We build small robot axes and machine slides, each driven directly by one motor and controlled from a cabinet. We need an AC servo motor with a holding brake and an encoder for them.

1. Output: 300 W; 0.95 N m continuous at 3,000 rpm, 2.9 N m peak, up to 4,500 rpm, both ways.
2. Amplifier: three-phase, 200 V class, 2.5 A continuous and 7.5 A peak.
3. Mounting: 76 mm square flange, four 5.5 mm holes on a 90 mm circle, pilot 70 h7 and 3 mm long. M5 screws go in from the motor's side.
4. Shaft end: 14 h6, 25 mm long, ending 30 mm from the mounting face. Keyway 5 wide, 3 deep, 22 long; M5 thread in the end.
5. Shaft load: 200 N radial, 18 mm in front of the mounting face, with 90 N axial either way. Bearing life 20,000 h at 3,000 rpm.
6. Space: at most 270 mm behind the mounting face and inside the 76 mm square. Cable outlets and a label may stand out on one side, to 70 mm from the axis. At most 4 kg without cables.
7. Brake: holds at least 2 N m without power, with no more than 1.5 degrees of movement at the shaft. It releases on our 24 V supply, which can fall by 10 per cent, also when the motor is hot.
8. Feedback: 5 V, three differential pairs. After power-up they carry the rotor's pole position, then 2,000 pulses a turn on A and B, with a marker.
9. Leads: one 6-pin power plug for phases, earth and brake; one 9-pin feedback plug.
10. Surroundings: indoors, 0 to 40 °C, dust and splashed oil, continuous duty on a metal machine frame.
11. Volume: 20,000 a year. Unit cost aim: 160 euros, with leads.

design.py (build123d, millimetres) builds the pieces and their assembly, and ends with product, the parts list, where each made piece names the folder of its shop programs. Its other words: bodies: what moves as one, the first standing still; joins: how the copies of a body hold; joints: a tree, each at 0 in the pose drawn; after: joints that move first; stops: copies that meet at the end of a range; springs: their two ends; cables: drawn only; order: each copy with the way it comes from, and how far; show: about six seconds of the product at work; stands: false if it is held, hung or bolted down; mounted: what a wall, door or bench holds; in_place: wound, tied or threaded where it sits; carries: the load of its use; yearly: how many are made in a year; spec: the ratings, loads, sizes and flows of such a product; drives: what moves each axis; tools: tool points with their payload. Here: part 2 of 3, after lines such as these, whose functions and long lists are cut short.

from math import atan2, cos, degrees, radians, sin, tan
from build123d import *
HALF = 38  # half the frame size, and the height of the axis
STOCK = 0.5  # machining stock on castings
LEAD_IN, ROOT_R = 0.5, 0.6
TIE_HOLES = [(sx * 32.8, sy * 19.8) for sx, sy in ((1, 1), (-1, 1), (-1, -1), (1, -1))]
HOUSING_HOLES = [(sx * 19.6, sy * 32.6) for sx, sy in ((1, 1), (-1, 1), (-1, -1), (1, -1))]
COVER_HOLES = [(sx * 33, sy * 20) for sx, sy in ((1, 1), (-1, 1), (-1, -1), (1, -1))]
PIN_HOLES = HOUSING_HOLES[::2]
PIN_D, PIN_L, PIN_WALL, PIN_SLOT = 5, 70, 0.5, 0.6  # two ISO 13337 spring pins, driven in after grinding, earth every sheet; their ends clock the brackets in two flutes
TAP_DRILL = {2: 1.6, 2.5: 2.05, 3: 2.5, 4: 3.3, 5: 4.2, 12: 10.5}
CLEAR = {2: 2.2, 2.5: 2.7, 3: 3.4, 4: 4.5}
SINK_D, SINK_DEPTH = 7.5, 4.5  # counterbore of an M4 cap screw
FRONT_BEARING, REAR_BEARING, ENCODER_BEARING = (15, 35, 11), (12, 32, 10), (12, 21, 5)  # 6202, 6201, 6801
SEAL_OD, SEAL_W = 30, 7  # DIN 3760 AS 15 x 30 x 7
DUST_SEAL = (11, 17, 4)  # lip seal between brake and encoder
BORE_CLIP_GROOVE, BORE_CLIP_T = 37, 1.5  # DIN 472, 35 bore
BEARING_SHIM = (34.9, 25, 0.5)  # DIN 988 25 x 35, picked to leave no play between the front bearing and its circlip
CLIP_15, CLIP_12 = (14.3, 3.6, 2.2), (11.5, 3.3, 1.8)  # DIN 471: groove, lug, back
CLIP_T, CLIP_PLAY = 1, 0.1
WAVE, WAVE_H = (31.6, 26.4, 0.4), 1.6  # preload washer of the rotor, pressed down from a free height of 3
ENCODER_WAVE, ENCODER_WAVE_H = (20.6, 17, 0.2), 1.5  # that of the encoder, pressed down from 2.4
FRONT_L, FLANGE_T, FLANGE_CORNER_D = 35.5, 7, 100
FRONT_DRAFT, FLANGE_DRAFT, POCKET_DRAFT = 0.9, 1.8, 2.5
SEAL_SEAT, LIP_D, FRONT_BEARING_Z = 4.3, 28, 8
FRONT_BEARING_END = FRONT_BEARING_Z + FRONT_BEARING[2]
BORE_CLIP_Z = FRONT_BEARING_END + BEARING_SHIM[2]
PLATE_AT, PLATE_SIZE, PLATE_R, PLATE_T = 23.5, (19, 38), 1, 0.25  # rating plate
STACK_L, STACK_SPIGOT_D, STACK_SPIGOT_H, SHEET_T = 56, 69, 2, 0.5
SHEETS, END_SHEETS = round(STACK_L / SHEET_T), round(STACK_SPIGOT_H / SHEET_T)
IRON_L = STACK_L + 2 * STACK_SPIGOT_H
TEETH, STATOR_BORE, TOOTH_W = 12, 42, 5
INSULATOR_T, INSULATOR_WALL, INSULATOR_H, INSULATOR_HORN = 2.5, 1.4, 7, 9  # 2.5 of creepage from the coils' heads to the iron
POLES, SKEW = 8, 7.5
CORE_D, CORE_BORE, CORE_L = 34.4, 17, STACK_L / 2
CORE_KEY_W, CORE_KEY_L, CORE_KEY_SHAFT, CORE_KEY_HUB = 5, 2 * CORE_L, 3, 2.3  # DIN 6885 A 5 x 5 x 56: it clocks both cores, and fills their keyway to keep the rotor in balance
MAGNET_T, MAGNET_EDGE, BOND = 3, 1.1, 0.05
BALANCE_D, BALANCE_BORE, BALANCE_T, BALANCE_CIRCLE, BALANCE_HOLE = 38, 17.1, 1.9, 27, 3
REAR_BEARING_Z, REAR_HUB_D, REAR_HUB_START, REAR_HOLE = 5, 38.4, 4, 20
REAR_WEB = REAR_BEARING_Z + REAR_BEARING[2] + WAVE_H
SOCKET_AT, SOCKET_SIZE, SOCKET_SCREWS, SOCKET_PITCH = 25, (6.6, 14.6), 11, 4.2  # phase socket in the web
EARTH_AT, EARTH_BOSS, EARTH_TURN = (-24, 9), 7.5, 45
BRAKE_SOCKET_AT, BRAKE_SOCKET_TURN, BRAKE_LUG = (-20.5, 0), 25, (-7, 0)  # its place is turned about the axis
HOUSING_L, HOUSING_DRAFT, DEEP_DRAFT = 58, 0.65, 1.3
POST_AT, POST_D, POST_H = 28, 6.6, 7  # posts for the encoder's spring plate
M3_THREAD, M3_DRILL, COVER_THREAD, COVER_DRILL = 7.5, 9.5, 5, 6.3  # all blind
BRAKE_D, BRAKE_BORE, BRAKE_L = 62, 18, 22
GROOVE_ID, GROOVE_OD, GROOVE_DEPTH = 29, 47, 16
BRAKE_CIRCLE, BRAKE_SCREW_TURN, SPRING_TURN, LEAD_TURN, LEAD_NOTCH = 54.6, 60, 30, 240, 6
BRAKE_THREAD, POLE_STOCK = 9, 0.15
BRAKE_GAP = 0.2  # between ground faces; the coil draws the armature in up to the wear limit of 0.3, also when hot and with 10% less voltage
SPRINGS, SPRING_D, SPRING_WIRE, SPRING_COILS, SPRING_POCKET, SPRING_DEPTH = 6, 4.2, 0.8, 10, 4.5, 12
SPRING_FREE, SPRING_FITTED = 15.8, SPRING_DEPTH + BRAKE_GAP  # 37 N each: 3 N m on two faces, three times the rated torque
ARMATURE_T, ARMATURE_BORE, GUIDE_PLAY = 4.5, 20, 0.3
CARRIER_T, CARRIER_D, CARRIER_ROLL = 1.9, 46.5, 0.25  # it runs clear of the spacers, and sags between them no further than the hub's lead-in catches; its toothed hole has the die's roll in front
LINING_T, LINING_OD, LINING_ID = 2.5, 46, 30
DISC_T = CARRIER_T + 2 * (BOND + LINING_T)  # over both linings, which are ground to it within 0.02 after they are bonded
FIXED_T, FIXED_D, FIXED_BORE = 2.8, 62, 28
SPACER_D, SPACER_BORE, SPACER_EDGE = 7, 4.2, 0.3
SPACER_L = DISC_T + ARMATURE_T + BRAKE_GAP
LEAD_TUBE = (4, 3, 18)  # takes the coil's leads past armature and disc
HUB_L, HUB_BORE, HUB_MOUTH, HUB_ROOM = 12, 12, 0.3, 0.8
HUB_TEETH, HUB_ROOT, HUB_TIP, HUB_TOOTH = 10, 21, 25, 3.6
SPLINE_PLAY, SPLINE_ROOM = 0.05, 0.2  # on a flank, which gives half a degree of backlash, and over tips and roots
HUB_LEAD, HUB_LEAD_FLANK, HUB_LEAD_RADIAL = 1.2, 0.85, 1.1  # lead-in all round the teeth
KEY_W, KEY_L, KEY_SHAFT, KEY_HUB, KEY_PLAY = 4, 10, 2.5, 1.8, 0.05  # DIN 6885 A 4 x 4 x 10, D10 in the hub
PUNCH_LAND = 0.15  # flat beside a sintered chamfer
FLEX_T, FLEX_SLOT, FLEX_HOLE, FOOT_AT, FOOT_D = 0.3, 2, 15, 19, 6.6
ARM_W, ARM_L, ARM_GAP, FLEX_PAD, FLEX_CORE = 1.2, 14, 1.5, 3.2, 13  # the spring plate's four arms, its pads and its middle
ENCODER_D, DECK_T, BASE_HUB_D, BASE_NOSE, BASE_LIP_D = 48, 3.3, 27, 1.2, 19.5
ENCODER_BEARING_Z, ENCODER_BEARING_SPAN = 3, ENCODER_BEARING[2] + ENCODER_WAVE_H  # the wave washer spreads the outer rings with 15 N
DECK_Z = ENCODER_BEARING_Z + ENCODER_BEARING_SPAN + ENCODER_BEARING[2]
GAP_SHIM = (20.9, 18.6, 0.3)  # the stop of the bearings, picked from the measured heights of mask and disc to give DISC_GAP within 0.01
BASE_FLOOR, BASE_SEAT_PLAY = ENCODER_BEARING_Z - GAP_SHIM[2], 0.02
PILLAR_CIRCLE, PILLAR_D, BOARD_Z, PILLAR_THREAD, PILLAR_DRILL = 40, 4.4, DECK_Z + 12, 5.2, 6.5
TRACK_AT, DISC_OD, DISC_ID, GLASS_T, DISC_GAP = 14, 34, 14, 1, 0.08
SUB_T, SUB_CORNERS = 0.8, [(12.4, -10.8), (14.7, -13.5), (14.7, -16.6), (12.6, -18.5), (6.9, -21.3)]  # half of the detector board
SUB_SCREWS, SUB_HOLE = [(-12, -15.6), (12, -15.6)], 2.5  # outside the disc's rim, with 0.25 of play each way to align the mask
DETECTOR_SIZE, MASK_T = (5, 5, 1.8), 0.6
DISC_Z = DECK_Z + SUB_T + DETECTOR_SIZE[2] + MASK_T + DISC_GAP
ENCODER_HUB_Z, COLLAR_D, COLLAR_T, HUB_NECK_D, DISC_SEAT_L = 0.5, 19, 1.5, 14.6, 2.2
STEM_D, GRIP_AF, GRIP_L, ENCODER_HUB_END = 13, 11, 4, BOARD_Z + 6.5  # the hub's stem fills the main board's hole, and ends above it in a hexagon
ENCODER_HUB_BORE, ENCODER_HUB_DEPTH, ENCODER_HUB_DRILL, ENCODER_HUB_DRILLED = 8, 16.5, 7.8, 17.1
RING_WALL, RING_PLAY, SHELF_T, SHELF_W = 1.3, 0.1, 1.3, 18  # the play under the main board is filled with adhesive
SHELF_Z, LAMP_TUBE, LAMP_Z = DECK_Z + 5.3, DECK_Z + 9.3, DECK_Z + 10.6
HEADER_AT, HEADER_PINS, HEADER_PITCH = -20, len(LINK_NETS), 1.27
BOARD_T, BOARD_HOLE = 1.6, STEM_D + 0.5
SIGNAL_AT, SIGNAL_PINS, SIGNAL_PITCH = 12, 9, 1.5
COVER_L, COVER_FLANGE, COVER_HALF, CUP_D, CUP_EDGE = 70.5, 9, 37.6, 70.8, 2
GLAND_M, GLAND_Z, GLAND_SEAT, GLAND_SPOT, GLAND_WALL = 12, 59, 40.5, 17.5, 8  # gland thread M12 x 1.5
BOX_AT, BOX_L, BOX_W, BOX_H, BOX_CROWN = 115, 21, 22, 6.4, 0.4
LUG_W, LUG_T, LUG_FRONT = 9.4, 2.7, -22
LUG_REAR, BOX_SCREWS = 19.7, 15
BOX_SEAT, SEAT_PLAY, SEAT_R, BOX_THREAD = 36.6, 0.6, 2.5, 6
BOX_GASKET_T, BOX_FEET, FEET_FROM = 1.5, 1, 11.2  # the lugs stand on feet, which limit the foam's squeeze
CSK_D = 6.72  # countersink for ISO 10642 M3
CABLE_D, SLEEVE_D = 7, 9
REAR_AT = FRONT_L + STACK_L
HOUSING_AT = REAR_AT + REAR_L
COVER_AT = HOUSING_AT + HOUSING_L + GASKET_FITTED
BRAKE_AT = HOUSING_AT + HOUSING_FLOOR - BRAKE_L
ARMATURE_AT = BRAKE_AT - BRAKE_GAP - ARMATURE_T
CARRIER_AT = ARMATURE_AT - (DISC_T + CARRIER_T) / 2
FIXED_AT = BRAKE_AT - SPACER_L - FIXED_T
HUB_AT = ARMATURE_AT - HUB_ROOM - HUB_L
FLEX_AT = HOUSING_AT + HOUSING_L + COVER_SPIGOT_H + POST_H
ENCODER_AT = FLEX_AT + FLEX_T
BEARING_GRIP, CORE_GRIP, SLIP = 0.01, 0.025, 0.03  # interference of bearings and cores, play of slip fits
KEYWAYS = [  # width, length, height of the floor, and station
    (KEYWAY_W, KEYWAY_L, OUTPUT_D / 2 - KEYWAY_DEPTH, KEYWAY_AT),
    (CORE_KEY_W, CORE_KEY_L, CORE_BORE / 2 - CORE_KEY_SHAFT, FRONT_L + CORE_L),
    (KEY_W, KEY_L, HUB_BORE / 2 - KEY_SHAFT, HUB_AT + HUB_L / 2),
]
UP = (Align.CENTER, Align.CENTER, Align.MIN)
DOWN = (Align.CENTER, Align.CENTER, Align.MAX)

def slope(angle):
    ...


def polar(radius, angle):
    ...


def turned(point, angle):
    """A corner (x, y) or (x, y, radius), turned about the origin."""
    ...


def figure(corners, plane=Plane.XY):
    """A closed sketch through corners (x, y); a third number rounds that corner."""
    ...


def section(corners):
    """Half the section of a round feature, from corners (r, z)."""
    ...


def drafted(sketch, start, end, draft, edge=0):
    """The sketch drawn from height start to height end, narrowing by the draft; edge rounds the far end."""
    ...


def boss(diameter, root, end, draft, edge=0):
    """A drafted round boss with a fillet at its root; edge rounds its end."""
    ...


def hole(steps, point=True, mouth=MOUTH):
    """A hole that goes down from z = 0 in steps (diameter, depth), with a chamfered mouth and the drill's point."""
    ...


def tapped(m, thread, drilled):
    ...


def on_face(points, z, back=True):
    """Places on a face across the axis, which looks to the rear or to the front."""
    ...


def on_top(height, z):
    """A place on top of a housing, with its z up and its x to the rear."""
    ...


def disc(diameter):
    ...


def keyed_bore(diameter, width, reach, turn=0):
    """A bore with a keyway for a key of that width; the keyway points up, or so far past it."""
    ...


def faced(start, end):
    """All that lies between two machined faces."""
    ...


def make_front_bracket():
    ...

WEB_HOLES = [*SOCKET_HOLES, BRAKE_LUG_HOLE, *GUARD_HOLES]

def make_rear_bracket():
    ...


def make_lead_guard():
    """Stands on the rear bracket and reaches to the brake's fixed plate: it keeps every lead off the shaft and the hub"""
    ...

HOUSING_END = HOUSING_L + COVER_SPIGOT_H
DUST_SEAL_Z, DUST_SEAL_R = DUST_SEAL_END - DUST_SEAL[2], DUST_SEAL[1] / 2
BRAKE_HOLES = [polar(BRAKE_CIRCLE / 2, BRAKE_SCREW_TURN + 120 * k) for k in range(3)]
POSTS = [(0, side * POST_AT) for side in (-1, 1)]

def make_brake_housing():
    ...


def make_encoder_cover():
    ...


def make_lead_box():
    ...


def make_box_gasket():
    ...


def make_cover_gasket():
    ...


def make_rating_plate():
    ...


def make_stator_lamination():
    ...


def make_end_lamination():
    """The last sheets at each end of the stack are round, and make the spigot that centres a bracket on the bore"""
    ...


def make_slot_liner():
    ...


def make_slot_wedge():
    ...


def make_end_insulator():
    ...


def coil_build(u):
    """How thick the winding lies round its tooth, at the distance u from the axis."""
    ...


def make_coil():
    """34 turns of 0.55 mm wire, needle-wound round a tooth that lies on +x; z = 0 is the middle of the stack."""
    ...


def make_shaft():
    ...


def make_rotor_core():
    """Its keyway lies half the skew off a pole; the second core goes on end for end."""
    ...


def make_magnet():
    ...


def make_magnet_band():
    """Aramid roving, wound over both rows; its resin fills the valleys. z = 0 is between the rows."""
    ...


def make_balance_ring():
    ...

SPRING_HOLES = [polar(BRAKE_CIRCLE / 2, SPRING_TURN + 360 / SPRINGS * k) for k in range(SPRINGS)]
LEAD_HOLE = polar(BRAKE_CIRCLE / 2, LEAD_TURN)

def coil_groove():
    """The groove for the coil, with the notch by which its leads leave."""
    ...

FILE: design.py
def pressed_magnet_body():
    rim, land = BRAKE_D / 2, PUNCH_LAND
    lead_in = [(rim, BRAKE_L - LEAD_IN), (rim - land, BRAKE_L - LEAD_IN), (rim - land - LEAD_IN, BRAKE_L)]
    with BuildPart() as green:
        revolve(section([(BRAKE_BORE / 2, -POLE_STOCK), (rim, -POLE_STOCK), *lead_in, (BRAKE_BORE / 2, BRAKE_L)]), Axis.Z)
        extrude(coil_groove(), amount=GROOVE_DEPTH, both=True, mode=Mode.SUBTRACT)
    return green.part


def make_magnet_body():
    """z = 0 is the pole face."""
    with BuildPart() as body:
        add(pressed_magnet_body())
        add(faced(0, BRAKE_L), mode=Mode.INTERSECT)
        with Locations(SPRING_HOLES):
            Cylinder(SPRING_POCKET / 2, SPRING_DEPTH, align=UP, mode=Mode.SUBTRACT)
        with Locations(on_face(BRAKE_HOLES, 0, back=False) + on_face(BRAKE_HOLES, BRAKE_L)):
            add(hole([(4, BRAKE_THREAD), (TAP_DRILL[4], BRAKE_L / 2)], point=False), mode=Mode.SUBTRACT)
    return body.part


def make_brake_coil():
    """24 V, 13 W; the resin it is potted in lies 0.5 below the pole face."""
    with BuildPart() as coil:
        Cylinder(GROOVE_OD / 2 - BOND, GROOVE_DEPTH - 0.5, align=UP)
        Cylinder(GROOVE_ID / 2 + BOND, GROOVE_DEPTH, align=UP, mode=Mode.SUBTRACT)
    return coil.part


def make_brake_spring():
    with BuildPart() as spring:
        Cylinder(SPRING_D / 2, SPRING_FITTED, align=UP)
        Cylinder(SPRING_D / 2 - SPRING_WIRE, SPRING_FITTED, align=UP, mode=Mode.SUBTRACT)
    return spring.part


def make_armature():
    with BuildPart() as armature:
        with BuildSketch():
            Circle(BRAKE_D / 2)
            Circle(ARMATURE_BORE / 2, mode=Mode.SUBTRACT)
            with PolarLocations(BRAKE_CIRCLE / 2 + SPACER_D / 2, 3, BRAKE_SCREW_TURN):  # slide on the spacers
                SlotCenterToCenter(SPACER_D, SPACER_D + GUIDE_PLAY, mode=Mode.SUBTRACT)
            with PolarLocations(BRAKE_CIRCLE / 2 + LEAD_NOTCH / 2, 1, LEAD_TURN):  # clears the lead tube
                SlotCenterToCenter(LEAD_NOTCH, LEAD_NOTCH, mode=Mode.SUBTRACT)
        extrude(amount=ARMATURE_T)
    return armature.part


def make_fixed_plate():
    with BuildPart() as plate:
        with BuildSketch():
            Circle(FIXED_D / 2)
            Circle(FIXED_BORE / 2, mode=Mode.SUBTRACT)
            with Locations(*BRAKE_HOLES, LEAD_HOLE):
                Circle(SPACER_BORE / 2, mode=Mode.SUBTRACT)
        extrude(amount=FIXED_T)
    return plate.part


def make_brake_spacer():
    with BuildPart() as spacer:
        Cylinder(SPACER_D / 2, SPACER_L, align=UP)
        chamfer(spacer.edges().filter_by(GeomType.CIRCLE), SPACER_EDGE)
        Cylinder(SPACER_BORE / 2, SPACER_L, align=UP, mode=Mode.SUBTRACT)
    return spacer.part


def spline_corners(wider=0.0, further=0.0):
    """The hub's teeth with 20 degree flanks, one of them over the keyway; each flank lies wider, and tips and roots further out, by so much."""
    root, tip, middle = HUB_ROOT / 2 + further - 0.3, HUB_TIP / 2 + further - 0.1, (HUB_ROOT + HUB_TIP) / 4
    flank = [(u, HUB_TOOTH / 2 + wider + (middle - u) * slope(20), 0.5) for u in (root, tip)]
    tooth = [(u, -v, r) for u, v, r in flank] + flank[::-1]
    return [turned(c, 90 + 360 / HUB_TEETH * k) for k in range(HUB_TEETH) for c in tooth]


def hub_bore(diameter=HUB_BORE):
    return keyed_bore(diameter, KEY_W, HUB_BORE / 2 + KEY_HUB)


def make_brake_hub():
    """At both ends, the flanks, tips and roots of its teeth lead the disc in."""
    nose, land = spline_corners(-HUB_LEAD_FLANK, -HUB_LEAD_RADIAL), spline_corners(-PUNCH_LAND, -PUNCH_LAND)
    with BuildPart() as hub:
        extrude(figure(spline_corners(), Plane.XY.offset(HUB_LEAD)), amount=HUB_L - 2 * HUB_LEAD)
        for end, foot in ((0, HUB_LEAD), (HUB_L, HUB_L - HUB_LEAD)):
            loft([figure(land, Plane.XY.offset(foot)), figure(nose, Plane.XY.offset(end))], ruled=True)
        extrude(hub_bore(), amount=HUB_L, mode=Mode.SUBTRACT)
        with Locations(on_face([(0, 0)], 0, back=False) + on_face([(0, 0)], HUB_L)):
            add(hole([(HUB_BORE, 1)], point=False, mouth=HUB_MOUTH), mode=Mode.SUBTRACT)
    return hub.part


def make_disc_carrier():
    teeth, mouth = spline_corners(SPLINE_PLAY, SPLINE_ROOM), spline_corners(SPLINE_PLAY + CARRIER_ROLL, SPLINE_ROOM + CARRIER_ROLL)
    with BuildPart() as carrier:
        with BuildSketch():
            Circle(CARRIER_D / 2)
            add(figure(teeth), mode=Mode.SUBTRACT)
        extrude(amount=CARRIER_T)
        loft([figure(mouth), figure(teeth, Plane.XY.offset(CARRIER_ROLL))], ruled=True, mode=Mode.SUBTRACT)
    return carrier.part


def flat_ring(outside, bore, thickness):
    with BuildPart() as ring:
        Cylinder(outside / 2, thickness, align=UP)
        Cylinder(bore / 2, thickness, align=UP, mode=Mode.SUBTRACT)
    return ring.part


def make_lining():
    return flat_ring(LINING_OD, LINING_ID, LINING_T)


# ================================================================ encoder
FEET = [(side * FOOT_AT, 0) for side in (-1, 1)]
PILLARS = [polar(PILLAR_CIRCLE / 2, 90 + 120 * k) for k in range(3)]


def flex_corners():
    """The middle with two horns; from each horn one arm runs to a foot's pad and another, square to it, to a post's pad."""
    pad, long_pad, r = FLEX_PAD, FLEX_PAD + FLEX_SLOT / 2, ARM_W / 2
    left, right, root = FOOT_AT - ARM_W / 2, FOOT_AT + ARM_W / 2, pad + ARM_L
    upper = POST_AT - pad - ARM_GAP
    lower, neck = upper - ARM_W, FLEX_CORE - ARM_L
    side = [(FLEX_CORE, -FLEX_CORE / 2, 4), (FLEX_CORE, FLEX_CORE / 2, 4), (left - ARM_GAP, root, r), (left, root, r), (left, pad, r)]
    foot = [(FOOT_AT - pad, pad, 1), (FOOT_AT - pad, -pad, 2), (FOOT_AT + pad, -pad, 2), (FOOT_AT + pad, pad, 1), (right, pad, r)]
    post = [(right, upper, 3), (neck, upper, r), (neck, POST_AT - pad, r), (long_pad, POST_AT - pad, 2), (long_pad, POST_AT + pad, 2), (-long_pad, POST_AT + pad, 2)]
    back = [(-long_pad, lower, 1), (FLEX_CORE, lower, r), (FLEX_CORE, lower - ARM_GAP, r), (-FLEX_CORE / 2, FLEX_CORE, 4)]
    half = side + foot + post + back
    return half + [turned(c, 180) for c in half]


def make_spring_plate():
    """Stiff against turning; its arms yield to the shaft's run-out and growth, and its slots take the last two degrees when the encoder is zeroed."""
    with BuildPart() as plate:
        with BuildSketch():
            add(figure(flex_corners()))
            Circle(FLEX_HOLE / 2, mode=Mode.SUBTRACT)
            with Locations(FEET):
                Circle(CLEAR[3] / 2, mode=Mode.SUBTRACT)
            with Locations(POSTS):
                SlotCenterToCenter(FLEX_SLOT, CLEAR[3], mode=Mode.SUBTRACT)
        extrude(amount=FLEX_T)
    return plate.part


BASE_SEAT_R = (ENCODER_BEARING[1] + BASE_SEAT_PLAY) / 2  # the outer rings are bonded
BASE_BORE = [(BASE_SEAT_R + 0.3, DECK_Z), (BASE_SEAT_R, DECK_Z - 0.3), (BASE_SEAT_R, BASE_FLOOR), (BASE_LIP_D / 2, BASE_FLOOR), (BASE_LIP_D / 2, BASE_NOSE)]


def cast_encoder_base():
    under = DECK_Z - DECK_T
    with BuildPart() as casting:
        outside = [(BASE_HUB_D / 2 - 0.3, BASE_NOSE), (BASE_HUB_D / 2, under, 1), (ENCODER_D / 2 - 0.2, under), (ENCODER_D / 2, DECK_Z)]
        bore = [(BASE_SEAT_R - 0.3, DECK_Z), (BASE_SEAT_R - 0.85, BASE_FLOOR + STOCK), (BASE_LIP_D / 2 - STOCK, BASE_FLOOR + STOCK), (BASE_LIP_D / 2 - STOCK - 0.2, BASE_NOSE)]
        revolve(section(outside + bore), Axis.Z)
        with Locations(FEET):
            add(boss(FOOT_D + 0.6, under, -STOCK, 2))
        with Locations(PILLARS):
            add(drafted(disc(PILLAR_D + 0.7), DECK_Z, BOARD_Z + STOCK, 1.6))
    return casting.part


def make_encoder_base():
    with BuildPart() as base:
        add(cast_encoder_base())
        add(faced(0, BOARD_Z), mode=Mode.INTERSECT)
        revolve(section([(0, DECK_Z), *BASE_BORE, (0, BASE_NOSE)]), Axis.Z, mode=Mode.SUBTRACT)
        with Locations(on_face(FEET, 0, back=False)):
            add(tapped(3, M3_THREAD, M3_DRILL), mode=Mode.SUBTRACT)
        with Locations(on_face(PILLARS, BOARD_Z)):
            add(tapped(2, PILLAR_THREAD, PILLAR_DRILL), mode=Mode.SUBTRACT)
        with Locations(on_face(SUB_SCREWS, DECK_Z)):
            add(hole([(2, DECK_T)], point=False), mode=Mode.SUBTRACT)
    return base.part


JOURNAL_R, DISC_SEAT_R = (ENCODER_BEARING[0] + BEARING_GRIP) / 2, DISC_ID / 2 - BOND  # the inner rings are pressed on, so that the disc runs true; the disc is bonded
ENCODER_HUB_FRONT = [(JOURNAL_R - 0.3, ENCODER_HUB_Z), (JOURNAL_R, ENCODER_HUB_Z + 0.3), (JOURNAL_R, DECK_Z), (HUB_NECK_D / 2, DECK_Z), (HUB_NECK_D / 2, DISC_Z - COLLAR_T), (COLLAR_D / 2, DISC_Z - COLLAR_T)]
ENCODER_HUB_REAR = [
    (STEM_D / 2 - 0.3, ENCODER_HUB_END), (STEM_D / 2, ENCODER_HUB_END - 0.3), (STEM_D / 2, DISC_Z + DISC_SEAT_L + 2 * LEAD_IN),
    (DISC_SEAT_R, DISC_Z + DISC_SEAT_L), (DISC_SEAT_R, DISC_Z), (COLLAR_D / 2, DISC_Z),
]
ENCODER_CLIP_Z = ENCODER_BEARING_Z - CLIP_T  # the front ring is pressed on until the circlip just goes in


def make_encoder_hub():
    """A box spanner on its hexagon turns the disc to the rotor's pole, and holds it while a key through the spanner tightens the centre screw."""
    with BuildPart() as hub:
        revolve(section([(0, ENCODER_HUB_Z), *ENCODER_HUB_FRONT, *ENCODER_HUB_REAR[::-1], (0, ENCODER_HUB_END)]), Axis.Z)
        with Locations((0, 0, ENCODER_CLIP_Z)):
            add(flat_ring(COLLAR_D, CLIP_12[0], CLIP_T + CLIP_PLAY), mode=Mode.SUBTRACT)
        with Locations(on_face([(0, 0)], ENCODER_HUB_Z, back=False)):
            add(hole([(ENCODER_HUB_BORE, ENCODER_HUB_DEPTH), (ENCODER_HUB_DRILL, ENCODER_HUB_DRILLED)], mouth=HUB_MOUTH), mode=Mode.SUBTRACT)
        Cylinder(CLEAR[4] / 2, ENCODER_HUB_END, align=UP, mode=Mode.SUBTRACT)
        with BuildSketch(Plane.XY.offset(ENCODER_HUB_END)):
            Circle(STEM_D)
            RegularPolygon(GRIP_AF / 2, 6, major_radius=False, mode=Mode.SUBTRACT)
        extrude(amount=-GRIP_L, mode=Mode.SUBTRACT)
    return hub.part


def make_code_disc():
    with BuildPart() as glass:
        add(flat_ring(DISC_OD, DISC_ID, GLASS_T))
        chamfer(glass.edges().filter_by(GeomType.CIRCLE), 0.2)
    return glass.part


RING_H, RING_D = BOARD_Z - DECK_Z - RING_PLAY, ENCODER_D + 0.1
LED_D = 3


def make_dust_ring():
    """Closes the room between deck and main board, and guides the lamp over the tracks. z = 0 is the deck."""
    shelf = SHELF_Z - DECK_Z
    with BuildPart() as ring:
        for end in (0, RING_H):
            add(drafted(disc(RING_D), shelf, end, 0.8))
        for end in (0, RING_H):
            add(drafted(disc(RING_D - 2 * RING_WALL + 0.1), end, shelf, 1), mode=Mode.SUBTRACT)
        with BuildSketch(Plane.XY.offset(shelf)):
            with Locations((0, 3.5 - TRACK_AT)):
                RectangleRounded(SHELF_W, ENCODER_D / 2, 3, align=(Align.CENTER, Align.MAX))
            with PolarLocations(ENCODER_D / 2, 1, 90):  # a fork round one pillar clocks the ring
                RectangleRounded(10, PILLAR_D + 3.6, 0.6)
                RectangleRounded(16, PILLAR_D + 0.9, 0.6, mode=Mode.SUBTRACT)
            Circle(ENCODER_D / 2 - 0.5, mode=Mode.INTERSECT)
            with Locations((0, HEADER_AT)):
                RectangleRounded(HEADER_PINS * HEADER_PITCH + 0.6, 2.6, 0.3, mode=Mode.SUBTRACT)
        extrude(amount=SHELF_T)
        with Locations((0, -TRACK_AT)):
            add(drafted(disc(LED_D + 2 * RING_WALL), shelf + SHELF_T, LAMP_TUBE - DECK_Z, 1))
            add(drafted(disc(LED_D + 0.2), LAMP_TUBE - DECK_Z, shelf, 0.7), mode=Mode.SUBTRACT)
    return ring.part


def row(count, pitch):
    return [(k - (count - 1) / 2) * pitch for k in range(count)]


SUB_OUTLINE = SUB_CORNERS + [(-x, y) for x, y in reversed(SUB_CORNERS)]
HEADER_HOLES = [(x, HEADER_AT) for x in row(HEADER_PINS, HEADER_PITCH)]
LED_HOLES = [(x, -TRACK_AT) for x in row(2, 2.54)]


def make_detector_board():
    with BuildPart() as board:
        with BuildSketch():
            add(figure(SUB_OUTLINE))
            with Locations(SUB_SCREWS):
                Circle(SUB_HOLE / 2, mode=Mode.SUBTRACT)
        extrude(amount=SUB_T)
    return board.part


def make_main_board():
    with BuildPart() as board:
        with BuildSketch():
            Circle(ENCODER_D / 2)
            Circle(BOARD_HOLE / 2, mode=Mode.SUBTRACT)
            with Locations(PILLARS):
                Circle(CLEAR[2] / 2, mode=Mode.SUBTRACT)
            with Locations(HEADER_HOLES):
                Circle(0.325, mode=Mode.SUBTRACT)
            with Locations(LED_HOLES):
                Circle(0.45, mode=Mode.SUBTRACT)
        extrude(amount=BOARD_T)
    return board.part


def make_detector():
    """Opto-ASIC with its glass mask bonded on. Each of the tracks A, B, Z, U, V and W has a push-pull pair of cells, amplifiers and a
    comparator with hysteresis; the sum of the cells controls the lamp's current, and GOOD falls when that control runs out."""
    with BuildPart() as detector:
        Box(*DETECTOR_SIZE, align=UP)
        with Locations((0, 0, DETECTOR_SIZE[2])):
            Box(DETECTOR_SIZE[0] - 0.6, DETECTOR_SIZE[1] - 0.6, MASK_T, align=UP)
    return detector.part


def make_lamp():
    """A 3 mm LED: its flange stands on z = 0 and it shines along +z."""
    with BuildPart() as lamp:
        Cylinder(LED_D / 2, 5.15, align=UP)
        fillet(lamp.edges().group_by(Axis.Z)[-1], LED_D / 2 - 0.05)
        Cylinder(1.9, 1, align=UP)
        with GridLocations(2.54, 0, 2, 1):
            Box(0.5, 0.5, 4, align=DOWN)
    return lamp.part


def make_board_link():
    """A stacking header that stands on the detector board and goes through the main board."""
    span = BOARD_Z - DECK_Z - SUB_T
    with BuildPart() as link:
        with GridLocations(HEADER_PITCH, 0, HEADER_PINS, 1):
            Box(0.4, 0.4, span + BOARD_T + 1, align=UP)
        with Locations((0, 0, 0), (0, 0, span - 1.5)):
            Box(HEADER_PINS * HEADER_PITCH, 2.1, 1.5, align=UP)
    return link.part


# ================================================================ connectors and glands, modelled to their outsides
def socket(length, width, height, depth):
    """A shroud on z = 0 with a keyway in one wall."""
    with BuildPart() as shroud:
        Box(length, width, height, align=UP)
        with Locations((0, 0, height)):
            Box(length - 1.4, width - 1.4, depth, align=DOWN, mode=Mode.SUBTRACT)
            with Locations((length / 4, width / 2)):
                Box(1.2, 2, depth, align=DOWN, mode=Mode.SUBTRACT)
    return shroud.part


def plug(length, width, depth, grip):
    """The keyed plug of that socket; z = 0 is the socket's mouth."""
    with BuildPart() as body:
        Box(length, width, grip, align=UP)
        Box(length - 1.5, width - 1.5, depth - 0.1, align=DOWN)
        with Locations((length / 4, width / 2 - 0.5)):
            Box(1.1, 1, depth - 0.1, align=DOWN)
    return body.part


SIGNAL_SOCKET = (SIGNAL_PINS * SIGNAL_PITCH + 1.5, 3.5, 4.5, 3.5)
PHASE_TAIL, PHASE_MOUTH, PHASE_GRIP, SOCKET_FLANGE = 5, 5, 3, 1.5
BRAKE_SOCKET, BRAKE_GRIP = (8, 6, 10, 5), 4


def make_signal_socket():
    return socket(*SIGNAL_SOCKET)


def make_signal_plug():
    return plug(*SIGNAL_SOCKET[:2], SIGNAL_SOCKET[3], 2)


def make_phase_socket():
    """z = 0 is the face of its flange on the rear bracket; the tail goes through the web."""
    with BuildPart() as body:
        with Locations((0, 0, -PHASE_TAIL)):
            add(socket(*SOCKET_SIZE[::-1], PHASE_TAIL + PHASE_MOUTH, PHASE_MOUTH))
        with BuildSketch():
            SlotCenterToCenter(2 * SOCKET_SCREWS, SOCKET_SIZE[0])
            Rectangle(*SOCKET_SIZE[::-1], mode=Mode.SUBTRACT)
            with GridLocations(2 * SOCKET_SCREWS, 0, 2, 1):
                Circle(CLEAR[2.5] / 2, mode=Mode.SUBTRACT)
        extrude(amount=SOCKET_FLANGE)
    return body.part


def make_phase_plug():
    return plug(*SOCKET_SIZE[::-1], PHASE_MOUTH, PHASE_GRIP)


def make_brake_socket():
    """Lies on z = 0 with its mouth toward -y, and a screw lug at its side; the power cable's brake cores enter its back."""
    with BuildPart() as body:
        with Locations(Location((0, BRAKE_SOCKET[2] / 2, BRAKE_SOCKET[1] / 2), (90, 0, 0))):
            add(socket(*BRAKE_SOCKET))
        with BuildSketch():
            with Locations(BRAKE_LUG):
                Circle(3)
                Rectangle(-BRAKE_LUG[0] - BRAKE_SOCKET[0] / 2, 6, align=(Align.MIN, Align.CENTER))
                Circle(CLEAR[2.5] / 2, mode=Mode.SUBTRACT)
        extrude(amount=SOCKET_FLANGE)
    return body.part


def make_brake_plug():
    return plug(*BRAKE_SOCKET[:2], BRAKE_SOCKET[3], BRAKE_GRIP)


TERMINAL_T, TERMINAL_END, BARREL_D = 0.75, 11, 3.3


def make_earth_terminal():
    with BuildPart() as terminal:
        with BuildSketch():
            Circle(4)
            Rectangle(6.8, 2.8, align=(Align.MIN, Align.CENTER))
            Circle(2.15, mode=Mode.SUBTRACT)
        extrude(amount=TERMINAL_T)
        with BuildSketch(Plane.YZ.offset(TERMINAL_END)):
            with Locations((0, BARREL_D / 2 + 0.1)):
                Circle(BARREL_D / 2)
                Circle(BARREL_D / 2 - TERMINAL_T, mode=Mode.SUBTRACT)
        extrude(amount=-4.8)
    return terminal.part


GLAND_THREAD, GLAND_NECK, GLAND_AF, GLAND_HEAD = 5, 11.5, 14, 3.4


def hexagon(across, height):
    with BuildPart() as nut:
        Cylinder(0.59 * across, height, align=UP)
        chamfer(nut.edges().filter_by(GeomType.CIRCLE), 0.06 * across)
        with BuildSketch():
            RegularPolygon(across / 2, 6, major_radius=False)
        extrude(amount=height, mode=Mode.INTERSECT)
    return nut.part


def gland(base, neck):
    """A stuffing gland, closed on its cable: thread, base, and the pressure screw's neck and head."""
    rise = base.bounding_box().max.Z
    with BuildPart() as body:
        add(base)
        Cylinder(GLAND_M / 2, GLAND_THREAD, align=DOWN)
        Cylinder(GLAND_NECK / 2, rise + neck, align=UP)
        with Locations((0, 0, rise + neck)):
            add(hexagon(GLAND_AF, GLAND_HEAD))
        Cylinder(CABLE_D / 2, 50, mode=Mode.SUBTRACT)
    return body.part


def make_power_gland():
    return gland(flat_ring(GLAND_AF, CABLE_D, 0.8), 2.2)


def make_encoder_gland():
    return gland(hexagon(15, 10), 6)


TIE_SPAN = SLEEVE_D


def make_cable_tie():
    """Drawn tight round the sleeves of two cables that lie side by side along z."""
    with BuildPart() as tie:
        with BuildSketch():
            SlotCenterToCenter(TIE_SPAN, SLEEVE_D + 1.6)
            SlotCenterToCenter(TIE_SPAN, SLEEVE_D - 0.4, mode=Mode.SUBTRACT)
        extrude(amount=1.25, both=True)
        with Locations((0, SLEEVE_D / 2 + 1.8)):
            Box(5, 3.6, 4.7)
    return tie.part


def cable_plug(diameter, length):
    """A round plug along +z, with the cable's clamp at z = 0 and a keyway in its coupling ring."""
    r = diameter / 2
    with BuildPart() as body:
        revolve(section([(0, 0), (6, 0), (6.5, 10), (r - 1.5, 14), (r - 1.5, length - 13), (r, length - 12), (r, length), (r - 2, length), (r - 2, length - 8), (0, length - 8)]), Axis.Z)
        with Locations((r - 2, 0, length)):
            Box(1.6, 2, 8, align=DOWN, mode=Mode.SUBTRACT)
    return body.part


PLUG_D = 20


def make_power_plug():
    return cable_plug(PLUG_D, 48)


def make_encoder_plug():
    return cable_plug(PLUG_D, 42)


# ================================================================ standard parts
def ball_track(bore, outside, width, play=0.0):
    """The ring of balls, as one body."""
    return Solid.make_torus((bore + outside) / 4, 0.14 * (outside - bore) + play, Plane.XY.offset(width / 2))


def inner_ring(bore, outside, width):
    with BuildPart() as ring:
        add(flat_ring(bore + 0.32 * (outside - bore), bore, width))
        chamfer(ring.edges().filter_by(GeomType.CIRCLE).group_by(SortBy.RADIUS)[0], 0.3)
        add(ball_track(bore, outside, width, 0.03), mode=Mode.SUBTRACT)
    return ring.part


def outer_ring(bore, outside, width):
    """With its balls and its two seals, which lie a little below its faces."""
    seal, land = (bore + 0.32 * (outside - bore)) / 2 + 0.05, (outside - 0.28 * (outside - bore)) / 2
    side = [(outside / 2, 0.3), (outside / 2 - 0.3, 0), (land, 0), (land, 0.3), (seal, 0.3)]
    with BuildPart() as ring:
        revolve(section(side + [(r, width - z) for r, z in reversed(side)]), Axis.Z)
        add(ball_track(bore, outside, width))
    return ring.part


def make_shaft_seal():
    """z = 0 is the air side, where the dust lip stands in a groove of its own."""
    r, outer = FRONT_BEARING[0] / 2, SEAL_OD / 2
    case = [(outer - 2.2, 0), (outer - 0.4, 0), (outer, 0.6), (outer, SEAL_W - 0.7), (outer - 0.5, SEAL_W), (outer - 2, SEAL_W), (outer - 2, 2.4), (r + 2.2, 2.4)]
    lips = [(r + 2.1, 5.3), (r + 2.6, 5.8), (r + 1.8, 6.6), (r, 5), (r + 1.3, 2), (r, 0.7), (r, 0.2), (r + 1.6, 0.7), (r + 2.4, 0), (r + 3.3, 0), (r + 3.6, 1.2), (outer - 2.5, 1.2)]
    with BuildPart() as seal:
        revolve(section(case + lips), Axis.Z)
    return seal.part


def make_dust_seal():
    """z = 0 is its open side, which faces the brake."""
    r, outer, width = DUST_SEAL[0] / 2, DUST_SEAL[1] / 2, DUST_SEAL[2]
    case = [(outer - 0.9, width - 1), (outer - 0.9, 0), (outer - 0.3, 0), (outer, 0.5), (outer, width - 0.3), (outer - 0.3, width), (r + 0.7, width)]
    lip = [(r + 0.7, width - 1.4), (r, 1), (r + 0.6, 0.4), (r + 1.1, 0.8), (r + 1.4, width - 1)]
    with BuildPart() as seal:
        revolve(section(case + lip), Axis.Z)
    return seal.part


def make_bore_circlip():
    outer, back, lug, eye, gap = BORE_CLIP_GROOVE / 2, 3.4, 5.4, 2.5, 6.8
    with BuildPart() as ring:
        with BuildSketch():
            Circle(outer)
            with Locations((0, -0.2 * back)):
                Circle(outer - 0.8 * back, mode=Mode.SUBTRACT)
            with Locations((0, -outer)):
                Rectangle(gap + 4 * eye, 2 * lug + 1)
                Rectangle(gap, 3 * lug, mode=Mode.SUBTRACT)
            Circle(outer, mode=Mode.INTERSECT)
            with Locations([(side * (gap / 2 + eye), eye + 1.1 - outer) for side in (-1, 1)]):
                Circle(eye / 2, mode=Mode.SUBTRACT)
        extrude(amount=BORE_CLIP_T)
    return ring.part


def shaft_circlip(groove, lug, back):
    inner, eye, wide, gap = groove / 2, 1.7, 3.4, 3.3
    across = (gap + wide) / 2
    with BuildPart() as ring:
        with BuildSketch():
            with Locations((0, 0.2 * back)):
                Circle(inner + 0.8 * back)
            with Locations((-across, -0.6 * inner), (across, -0.6 * inner)):
                Rectangle(wide, inner + lug, align=(Align.CENTER, Align.MAX))
            Circle(inner + lug, mode=Mode.INTERSECT)
            Circle(inner, mode=Mode.SUBTRACT)
            Rectangle(gap, inner + 2 * lug, align=(Align.CENTER, Align.MAX), mode=Mode.SUBTRACT)
            down = ((inner + lug - eye) ** 2 - across**2) ** 0.5
            with Locations((-across, -down), (across, -down)):
                Circle(eye / 2, mode=Mode.SUBTRACT)
        extrude(amount=CLIP_T)
    return ring.part


def wave_washer(outside, bore, thickness, height):
    wave = (height - thickness) / 2
    rims = [Edge.make_spline([(*polar(d / 2, a), wave + wave * cos(radians(3 * a))) for a in range(0, 360, 10)], periodic=True) for d in (bore, outside)]
    with BuildPart() as washer:
        extrude(Face.make_surface_from_curves(*rims), amount=thickness, dir=(0, 0, 1))
    return washer.part


def parallel_key(width, length):
    with BuildPart() as key:
        with BuildSketch():
            SlotOverall(length, width)
        extrude(amount=width)
        chamfer(key.edges().group_by(Axis.Z)[0] + key.edges().group_by(Axis.Z)[-1], 0.2)
    return key.part


def make_stack_pin():
    """As it sits in its holes; free, it is 0.5 thicker. Its slot faces -x."""
    inside, outside, taper = PIN_D / 2 - PIN_WALL, PIN_D / 2, 1
    end = [(inside, 0), (outside - PIN_WALL / 2, 0), (outside, taper)]
    with BuildPart() as pin:
        revolve(section(end + [(r, PIN_L - z) for r, z in reversed(end)]), Axis.Z)
        Box(PIN_D, PIN_SLOT, PIN_L, align=(Align.MAX, Align.CENTER, Align.MIN), mode=Mode.SUBTRACT)
    return pin.part


def screw(m, length, kind):
    """The head bears on z = 0 (a countersunk one is flush with it) and the shank points to -z."""
    r, tip = m / 2, 0.12 * m
    if kind == "cap":  # ISO 4762
        head, top = {3: 2.75, 4: 3.5}[m], m
        outline = [(r, 0), (head, 0), (head, 0.9 * top), (0.9 * head, top)]
    elif kind == "pan":  # ISO 7045
        head, top = {2: (2, 1.6), 2.5: (2.5, 2.1), 3: (2.8, 2.4), 4: (4, 3.1)}[m]
        outline = [(r, 0), (head, 0), (head, 0.45 * top), (0.58 * head, top)]
    else:  # ISO 10642
        top, outline = 0, [(r, r - CSK_D / 2), (CSK_D / 2, 0)]
    with BuildPart() as body:
        revolve(section([(0, -length), (r - tip, -length), (r, tip - length), *outline, (0, top)]), Axis.Z)
        with BuildSketch(Plane.XY.offset(top)):
            if kind == "pan":
                Rectangle(m, 0.22 * m)
                Rectangle(0.22 * m, m)
            else:
                RegularPolygon({3: 1.25, 4: 1.5}[m] if kind == "cap" else 1, 6, major_radius=False)
        extrude(amount=-(0.55 if top else 0.44) * m, mode=Mode.SUBTRACT)
    return body.part


# ================================================================ places in the product
AXIS = Plane((0, 0, HALF), x_dir=(0, 1, 0), z_dir=(1, 0, 0)).location
FLIP = Rot(180, 0, 0)
WASHER_T = 0.5  # DIN 137 spring washer, pressed flat
BOX_BASE = HALF + BOX_SEAT + BOX_FEET
TIE_WAY = (-0.76, 0.48, -0.44)
TIE = Plane((64, 24.5, 88), x_dir=(0.5, 0.86, 0.07), z_dir=TIE_WAY)

TIED = [tuple(TIE.from_local_coords((x, 0, 0))) for x in row(2, TIE_SPAN)]
POWER_PLUG_AT, ENCODER_PLUG_AT = (84, 98, PLUG_D / 2), (100, 146, PLUG_D / 2)


def at(station, spot=(0, 0), turn=0):
    """A place on the motor: so far behind the mounting face, beside and above the axis, and turned about it."""
    return AXIS * Location((*spot, station), (0, 0, turn))


if __name__ == "__main__":
    lamination, liner, insulator, coil = make_stator_lamination(), make_slot_liner(), make_end_insulator(), make_coil()
    end_lamination, wedge = make_end_lamination(), make_slot_wedge()
    core, magnet, balance_ring, pin = make_rotor_core(), make_magnet(), make_balance_ring(), make_stack_pin()
    spring, spacer, lining, clip = make_brake_spring(), make_brake_spacer(), make_lining(), shaft_circlip(*CLIP_12)
    encoder_inner, encoder_outer = inner_ring(*ENCODER_BEARING), outer_ring(*ENCODER_BEARING)
    tie_bolt, housing_screw, plate_screw, brake_screw = screw(4, 100, "cap"), screw(4, 60, "cap"), screw(4, 20, "cap"), screw(4, 12, "cap")
    cover_screw, box_screw, flex_screw = screw(3, 14, "cap"), screw(3, 8, "countersunk"), screw(3, 6, "pan")
    socket_screw, board_screw, detector_screw = screw(2.5, 5, "pan"), screw(2, 6, "pan"), screw(2, 4, "pan")
    rows = [(FRONT_L, -SKEW / 2), (FRONT_L + CORE_L, SKEW / 2)]
    encoder_bearings = [ENCODER_AT + ENCODER_BEARING_Z + k * ENCODER_BEARING_SPAN for k in range(2)]
    iron_at, brake_socket = FRONT_L - STACK_SPIGOT_H, at(HOUSING_AT, turn=BRAKE_SOCKET_TURN) * Pos(*BRAKE_SOCKET_AT)
    pitch, board_top = 360 / TEETH, ENCODER_AT + BOARD_Z + BOARD_T
    assembly = Compound(children=[
        at(0) * make_front_bracket(),  # Front bracket-1
        at(SEAL_SEAT - SEAL_W) * make_shaft_seal(),  # Shaft seal-1
        at(FRONT_BEARING_Z) * outer_ring(*FRONT_BEARING),  # Front bearing outer-1
        at(FRONT_BEARING_Z) * inner_ring(*FRONT_BEARING),  # Front bearing inner-1
        at(FRONT_BEARING_END) * flat_ring(*BEARING_SHIM),  # Bearing shim-1
        at(BORE_CLIP_Z) * make_bore_circlip(),  # Bore circlip-1
        at(FRONT_BEARING_Z - CLIP_T) * shaft_circlip(*CLIP_15),  # Front circlip-1
        Location((PLATE_AT, 0, 2 * HALF - (PLATE_AT - FLANGE_T) * slope(FRONT_DRAFT)), (0, FRONT_DRAFT, 0)) * make_rating_plate(),  # Rating plate-1
        *[at(FRONT_L + k * SHEET_T) * lamination for k in range(SHEETS)],  # Stator lamination
        *[at(station + k * SHEET_T) * end_lamination for station in (iron_at, REAR_AT) for k in range(END_SHEETS)],  # End lamination
        *[at(FRONT_L - (PIN_L - STACK_L) / 2, (x, y), degrees(atan2(y, x))) * pin for x, y in PIN_HOLES],  # Stack pin
        *[at(iron_at - INSULATOR_T, turn=(k + 0.5) * pitch) * liner for k in range(TEETH)],  # Slot liner
        *[at(iron_at - INSULATOR_T, turn=(k + 0.5) * pitch) * wedge for k in range(TEETH)],  # Slot wedge
        *[place * insulator for place in (at(iron_at) * FLIP, at(iron_at + IRON_L))],  # End insulator
        *[at(FRONT_L + STACK_L / 2, turn=k * pitch) * coil for k in range(TEETH)],  # Coil
        at(0) * make_shaft(),  # Shaft-1
        AXIS * on_top(*KEYWAYS[1][2:]) * parallel_key(CORE_KEY_W, CORE_KEY_L),  # Core key-1
        *[place * core for place in (at(FRONT_L, turn=-SKEW / 2), at(REAR_AT, turn=SKEW / 2) * Rot(0, 180, 0))],  # Rotor core
        *[at(station, turn=turn + 360 / POLES * k) * magnet for station, turn in rows for k in range(POLES)],  # Magnet
        at(FRONT_L + CORE_L) * make_magnet_band(),  # Magnet band-1
        *[at(station) * balance_ring for station in (FRONT_L - BALANCE_T, REAR_AT)],  # Balance ring
        at(REAR_AT) * make_rear_bracket(),  # Rear bracket-1
        at(REAR_AT + REAR_BEARING_Z) * outer_ring(*REAR_BEARING),  # Rear bearing outer-1
        at(REAR_AT + REAR_BEARING_Z) * inner_ring(*REAR_BEARING),  # Rear bearing inner-1
        at(REAR_AT + REAR_WEB - WAVE_H) * wave_washer(*WAVE, WAVE_H),  # Wave washer-1
        *[at(HOUSING_AT - SINK_DEPTH, spot) * tie_bolt for spot in TIE_HOLES],  # Tie bolt
        at(HOUSING_AT, (SOCKET_AT, 0), 90) * make_phase_socket(),  # Phase socket-1
        at(HOUSING_AT + PHASE_MOUTH, (SOCKET_AT, 0), 90) * make_phase_plug(),  # Phase plug-1
        brake_socket * make_brake_socket(),  # Brake socket-1
        brake_socket * Location((0, -BRAKE_SOCKET[2] / 2, BRAKE_SOCKET[1] / 2), (90, 0, 0)) * make_brake_plug(),  # Brake plug-1
        at(HOUSING_AT) * make_lead_guard(),  # Lead guard-1
        *[at(HOUSING_AT + SOCKET_FLANGE, spot) * socket_screw for spot in WEB_HOLES],  # Socket screw
        at(HOUSING_AT, EARTH_AT, EARTH_TURN) * make_earth_terminal(),  # Earth terminal-1
        at(HOUSING_AT + TERMINAL_T, EARTH_AT) * flat_ring(9, 4.3, WASHER_T),  # Earth washer-1
        at(HOUSING_AT + TERMINAL_T + WASHER_T, EARTH_AT) * screw(4, 8, "pan"),  # Earth screw-1
        at(HUB_AT) * make_brake_hub(),  # Brake hub-1
        AXIS * on_top(*KEYWAYS[2][2:]) * parallel_key(KEY_W, KEY_L),  # Hub key-1
        *[at(station) * clip for station in (HUB_AT - CLIP_T, HUB_AT + HUB_L, ENCODER_AT + ENCODER_CLIP_Z)],  # Circlip
        at(CARRIER_AT) * make_disc_carrier(),  # Disc carrier-1
        *[at(station) * lining for station in (ARMATURE_AT - DISC_T, ARMATURE_AT - LINING_T)],  # Lining
        at(FIXED_AT) * make_fixed_plate(),  # Fixed plate-1
        at(FIXED_AT, LEAD_HOLE) * flat_ring(*LEAD_TUBE),  # Lead tube-1
        at(ARMATURE_AT) * make_armature(),  # Armature-1
        at(BRAKE_AT) * make_magnet_body(),  # Magnet body-1
        at(BRAKE_AT + 0.5) * make_brake_coil(),  # Brake coil-1
        *[at(BRAKE_AT - BRAKE_GAP, spot) * spring for spot in SPRING_HOLES],  # Brake spring
        *[at(BRAKE_AT - SPACER_L, spot) * spacer for spot in BRAKE_HOLES],  # Brake spacer
        *[at(FIXED_AT, spot) * FLIP * plate_screw for spot in BRAKE_HOLES],  # Plate screw
        at(HOUSING_AT) * make_brake_housing(),  # Brake housing-1
        at(HOUSING_AT + DUST_SEAL_Z) * make_dust_seal(),  # Dust seal-1
        *[at(HOUSING_AT + HOUSING_END, spot) * brake_screw for spot in BRAKE_HOLES],  # Brake screw
        *[at(HOUSING_AT + HOUSING_L - SINK_DEPTH, spot) * housing_screw for spot in HOUSING_HOLES],  # Housing screw
        Location((BOX_AT, 0, HALF + BOX_SEAT)) * make_box_gasket(),  # Box gasket-1
        Location((BOX_AT, 0, BOX_BASE)) * make_lead_box(),  # Lead box-1
        *[Location((BOX_AT + side * BOX_SCREWS, 0, BOX_BASE + LUG_T)) * box_screw for side in (-1, 1)],  # Box screw
        Location((BOX_AT, 0, BOX_BASE + BOX_H), (0, 0, 39)) * make_power_gland(),  # Power gland-1
        at(FLEX_AT) * make_spring_plate(),  # Spring plate-1
        *[place * flex_screw for place in [at(FLEX_AT, spot) * FLIP for spot in FEET] + [at(ENCODER_AT, spot) for spot in POSTS]],  # Spring plate screw
        at(ENCODER_AT) * make_encoder_base(),  # Encoder base-1
        *[at(station) * encoder_outer for station in encoder_bearings],  # Encoder bearing outer
        *[at(station) * encoder_inner for station in encoder_bearings],  # Encoder bearing inner
        at(encoder_bearings[1] - ENCODER_WAVE_H) * wave_washer(*ENCODER_WAVE, ENCODER_WAVE_H),  # Encoder wave washer-1
        at(ENCODER_AT + BASE_FLOOR) * flat_ring(*GAP_SHIM),  # Gap shim-1
        at(ENCODER_AT) * make_encoder_hub(),  # Encoder hub-1
        at(ENCODER_AT + DISC_Z) * make_code_disc(),  # Code disc-1
        at(ENCODER_AT + ENCODER_HUB_END) * screw(4, 25, "cap"),  # Centre screw-1
        at(ENCODER_AT + DECK_Z) * make_detector_board(),  # Detector board-1
        at(ENCODER_AT + DECK_Z + SUB_T, (0, -TRACK_AT)) * make_detector(),  # Detector-1
        at(ENCODER_AT + DECK_Z + SUB_T, (0, HEADER_AT)) * make_board_link(),  # Board link-1
        *[at(ENCODER_AT + DECK_Z + SUB_T, spot) * detector_screw for spot in SUB_SCREWS],  # Detector screw
        at(ENCODER_AT + DECK_Z) * make_dust_ring(),  # Dust ring-1
        at(ENCODER_AT + LAMP_Z, (0, -TRACK_AT)) * FLIP * make_lamp(),  # Lamp-1
        at(ENCODER_AT + BOARD_Z) * make_main_board(),  # Main board-1
        *[at(board_top, spot) * board_screw for spot in PILLARS],  # Board screw
        at(board_top, (0, SIGNAL_AT)) * make_signal_socket(),  # Signal socket-1
        at(board_top + SIGNAL_SOCKET[2], (0, SIGNAL_AT)) * make_signal_plug(),  # Signal plug-1
        at(HOUSING_AT + HOUSING_L) * make_cover_gasket(),  # Cover gasket-1
        at(COVER_AT) * make_encoder_cover(),  # Encoder cover-1
        *[at(COVER_AT + COVER_FLANGE, spot) * cover_screw for spot in COVER_HOLES],  # Cover screw
        Location((COVER_AT + GLAND_Z, 0, HALF + GLAND_SEAT), (0, 0, -4)) * make_encoder_gland(),  # Encoder gland-1
        TIE.location * make_cable_tie(),  # Cable tie-1
        Location(POWER_PLUG_AT, (0, 90, 0)) * make_power_plug(),  # Power plug-1
        Location(ENCODER_PLUG_AT, (0, 90, 0)) * make_encoder_plug(),  # Encoder plug-1
    ])


def copies(name, count):
    return [f"{name}-{k + 1}" for k in range(count)]


def made(folder, material, finish, **more):
    return {"folder": folder, "material": material, "finish": finish, **more}


def bought(name, material, finish, grams, **more):
    return {"bought": name, "material": material, "finish": finish, "grams": grams, **more}


def put(*names, way=(1, 0, 0), travel=30):
    return {"put": list(names), "from": list(way), "travel": travel}


def wire(diameter, colour, *points):
    """A lead through points (place, heading), both given as beside the axis, above it, and along it."""
    return {"d": diameter, "finish": colour, "through": [["frame", [z, x, HALF + y], [w, u, v]] for (x, y, z), (u, v, w) in points]}


def cord(diameter, points):
    """A cable or its sleeve through points (place, heading) of the product."""
    return {"d": diameter, "finish": "black plastic", "through": [["frame", list(place), list(heading)] for place, heading in points]}


FRONT, ABOVE = (-1, 0, 0), (0, 0, 1)  # in the product
REARWARD, FORWARD, DOWNWARD = (0, 0, 1), (0, 0, -1), (0, -1, 0)  # about the motor's axis
BLACK = "#17131a paint"
CORE_WIRE, SIGNAL_WIRE, COIL_WIRE = 1.5, 0.9, 0.8


# ---------------------------------------------------------------- the winding's links
def coil_end(radius, angle):
    return (*polar(radius, angle), REAR_AT + STACK_SPIGOT_H + INSULATOR_T + coil_build(radius))


def link(radius, start, end):
    """Enamelled wire from the head of one coil round to another."""
    level, bend, way = REAR_AT + 10.6, 11, 1 if end > start else -1
    count = max(2, round(abs(end - start) / 25))
    angles = [start + way * bend + (end - start - 2 * way * bend) * k / (count - 1) for k in range(count)]
    arc = [((*polar(radius, a), level), (*polar(way, a + 90), 0)) for a in angles]
    return wire(COIL_WIRE, "copper", (coil_end(radius, start), REARWARD), *arc, (coil_end(radius, end), FORWARD))


def phase_lead(radius, first, way, colour):
    """From a phase's first coil to the socket; its loop lets it be drawn out through the window and pinned."""
    side, level = way or -1, REAR_AT + (13.2 if way else 11.9)
    out, turn = first + 28 * side, first + 42 * side
    loop = [((*polar(r, a), level), (*polar(1, a + heading), 0)) for r, a, heading in ((31, out, 90 * side), (27, turn, 180), (22.5, out, -90 * side))]
    return wire(COIL_WIRE, colour, (coil_end(radius, first - 3), REARWARD), *loop, ((SOCKET_AT, way * SOCKET_PITCH, HOUSING_AT - PHASE_TAIL), REARWARD))


# Phase U lies on the teeth at 0, 90, 180 and 270 degrees, V on the next and W on the last ones; four coils in series, star connected.
PHASES = [(26.4, 0, 0, "red plastic"), (24.4, 30, 1, "white plastic"), (28.4, -30, -1, "black plastic")]
LINKS = [link(r, first + 90 * k + 3, first + 90 * (k + 1) - 3) for r, first, _, _ in PHASES for k in range(3)]
STAR = [link(28.4, 243, 273), link(28.4, 274.5, 303)]
PHASE_LEADS = [phase_lead(*phase) for phase in PHASES]

# ---------------------------------------------------------------- the cores of both cables
POWER_END, SIGNAL_END = BOX_SEAT + BOX_FEET + BOX_H - GLAND_THREAD, GLAND_SEAT - GLAND_THREAD
PHASE_BACK = HOUSING_AT + PHASE_MOUTH + PHASE_GRIP
PHASE_CORES = [
    wire(CORE_WIRE, colour, ((1 + 0.8 * way, POWER_END, BOX_AT + 0.6 - 1.5 * way), DOWNWARD), ((9 + 2 * way, 24 + 1.5 * way, BOX_AT + 8), (0.7, -0.6, 0.4)), ((20, 8 + way * SOCKET_PITCH, PHASE_BACK + 7), (0.55, -0.83, 0)), ((SOCKET_AT, way * SOCKET_PITCH, PHASE_BACK), FORWARD))
    for _, _, way, colour in PHASES
]
BRAKE_LEVEL = HOUSING_AT + BRAKE_SOCKET[1] / 2


def at_brake_socket(across, along):
    """A point in line with the brake's socket, with the heading from its back to its mouth."""
    return (*turned((BRAKE_SOCKET_AT[0] + across, BRAKE_SOCKET_AT[1] + along), BRAKE_SOCKET_TURN), BRAKE_LEVEL), (*turned((0, -1), BRAKE_SOCKET_TURN), 0)


def round_guard(radius, angle, rise, way=1):
    """A point of a lead that runs round the lead guard."""
    return (*polar(radius, angle), BRAKE_LEVEL + rise), (*polar(way, angle + 90), 0)


BRAKE_CORES = [
    wire(CORE_WIRE, "yellow plastic", ((-1.2 + 0.5 * side, POWER_END, BOX_AT + 1.2 + 0.8 * side), DOWNWARD), ((-6 + side, 22 - 0.6 * side, BOX_AT + 5), (-0.6, -0.8, 0)),
         round_guard(18.4 - 0.9 * side, 155, 3.5), at_brake_socket(1.7 * side, BRAKE_SOCKET[2] / 2))
    for side in (-1, 1)
]
EARTH_BARREL = [a + b for a, b in zip(EARTH_AT, polar(TERMINAL_END - 1, EARTH_TURN))]
EARTH_CORE = wire(CORE_WIRE, "green plastic", ((-1.5, POWER_END, BOX_AT - 1.2), DOWNWARD), ((-7.5, 26, HOUSING_AT + 2), (-0.7, -0.7, 0)), ((*EARTH_BARREL, HOUSING_AT + BARREL_D / 2 + 0.1), (*polar(-1, EARTH_TURN), 0)))
BRAKE_LEADS = [  # their loop lets the plug be mated in the open, while the housing still stands 50 off; it then lies round the guard
    wire(1.2, "blue plastic", at_brake_socket(1.7 * side, -BRAKE_SOCKET[2] / 2 - BRAKE_GRIP), round_guard(24.5 - side, 270, 2.2), round_guard(24.5 - side, 305, 1.4),
         ((*polar(24.5 - side, 316), BRAKE_LEVEL + 5.4), REARWARD), round_guard(24.5 - side, 305, 9.4, -1), round_guard(BRAKE_CIRCLE / 2 - 0.7 * side, LEAD_TURN + 14, 9.4, -1),
         *[((*polar(BRAKE_CIRCLE / 2 - 0.7 * side, LEAD_TURN), z), REARWARD) for z in (FIXED_AT - 0.5, FIXED_AT + LEAD_TUBE[2])],
         ((*polar(GROOVE_OD / 2, LEAD_TURN + 2.2 * side), BRAKE_AT + 9 - side), (*polar(-1, LEAD_TURN), 0)))
    for side in (-1, 1)
]
SIGNAL_BACK = ENCODER_AT + BOARD_Z + BOARD_T + SIGNAL_SOCKET[2] + 2
SIGNAL_CORES = [
    wire(SIGNAL_WIRE, f"{colour} plastic", ((1.1 * (k // 3 - 1), SIGNAL_END, COVER_AT + GLAND_Z + 1.1 * (k % 3 - 1)), DOWNWARD), ((x, SIGNAL_AT, SIGNAL_BACK), FORWARD))
    for k, (x, colour) in enumerate(zip(row(SIGNAL_PINS, SIGNAL_PITCH), ("red", "black", "blue", "brown", "green", "purple", "white", "yellow", "grey")))
]

# ---------------------------------------------------------------- both cables rise from their glands, run in sleeves through a tie, and lie coiled behind the motor
POWER_WAY = [
    ((BOX_AT, 0, HALF + POWER_END), ABOVE), ((BOX_AT, 0, 87), ABOVE), ((107, 3, 94.5), (-0.94, 0.33, 0)), ((80, 12.5, 91.5), (-0.92, 0.34, -0.17)),
    (TIED[0], TIE_WAY), ((46, 40, 70), (-0.2, 0.6, -0.75)), ((58, 56, 22), (0.7, 0.15, -0.7)), ((105, 64, 4), (1, 0.1, 0)), ((156, 68, 50), (0, -0.1, 1)),
    ((103, 60, 99), (-1, -0.08, 0)), ((61, 57, 88), (-0.72, -0.05, -0.7)), ((48, 64, 58), (-0.1, 0.4, -0.9)), ((52, 88, 20), (0.45, 0.45, -0.77)), (POWER_PLUG_AT, (1, 0, 0)),
]
ENCODER_WAY = [
    ((COVER_AT + GLAND_Z, 0, HALF + SIGNAL_END), ABOVE), ((COVER_AT + GLAND_Z, 0, 96), ABOVE), ((216, 4, 104.5), (-0.96, 0.28, 0)), ((177, 14, 98.5), (-0.97, 0.23, 0)),
    ((152, 19, 99.5), (-0.98, 0.18, 0.04)), ((121, 24, 100), (-0.99, 0.13, -0.04)), ((91, 26.5, 97), (-0.98, 0.08, -0.18)), (TIED[1], TIE_WAY), ((51, 48, 70), (-0.15, 0.5, -0.85)),
    ((72, 47, 26), (0.75, -0.05, -0.65)), ((130, 50, 4), (1, 0.1, 0)), ((180, 72, 40), (0, 0.3, 0.95)), ((138, 86, 80), (-0.95, 0.2, 0.25)), ((85, 99, 81), (-0.98, 0.05, -0.2)),
    ((48, 98, 62), (-0.4, 0, -0.9)), ((58, 110, 20), (0.6, 0.3, -0.75)), ((112, 118, 4), (1, 0, 0)), ((190, 104, 30), (0.2, -0.35, 0.9)), ((165, 90, 63), (-0.95, 0, 0.3)),
    ((118, 100, 68), (-0.94, 0.33, 0.05)), ((76, 114, 67), (-0.85, 0.4, -0.3)), ((62, 128, 42), (-0.1, 0.4, -0.9)), ((72, 140, 17), (0.7, 0.3, -0.65)), (ENCODER_PLUG_AT, (1, 0, 0)),
]
CORDS = [cord(CABLE_D, POWER_WAY), cord(CABLE_D, ENCODER_WAY), cord(SLEEVE_D, POWER_WAY[2:6]), cord(SLEEVE_D, ENCODER_WAY[4:9])]
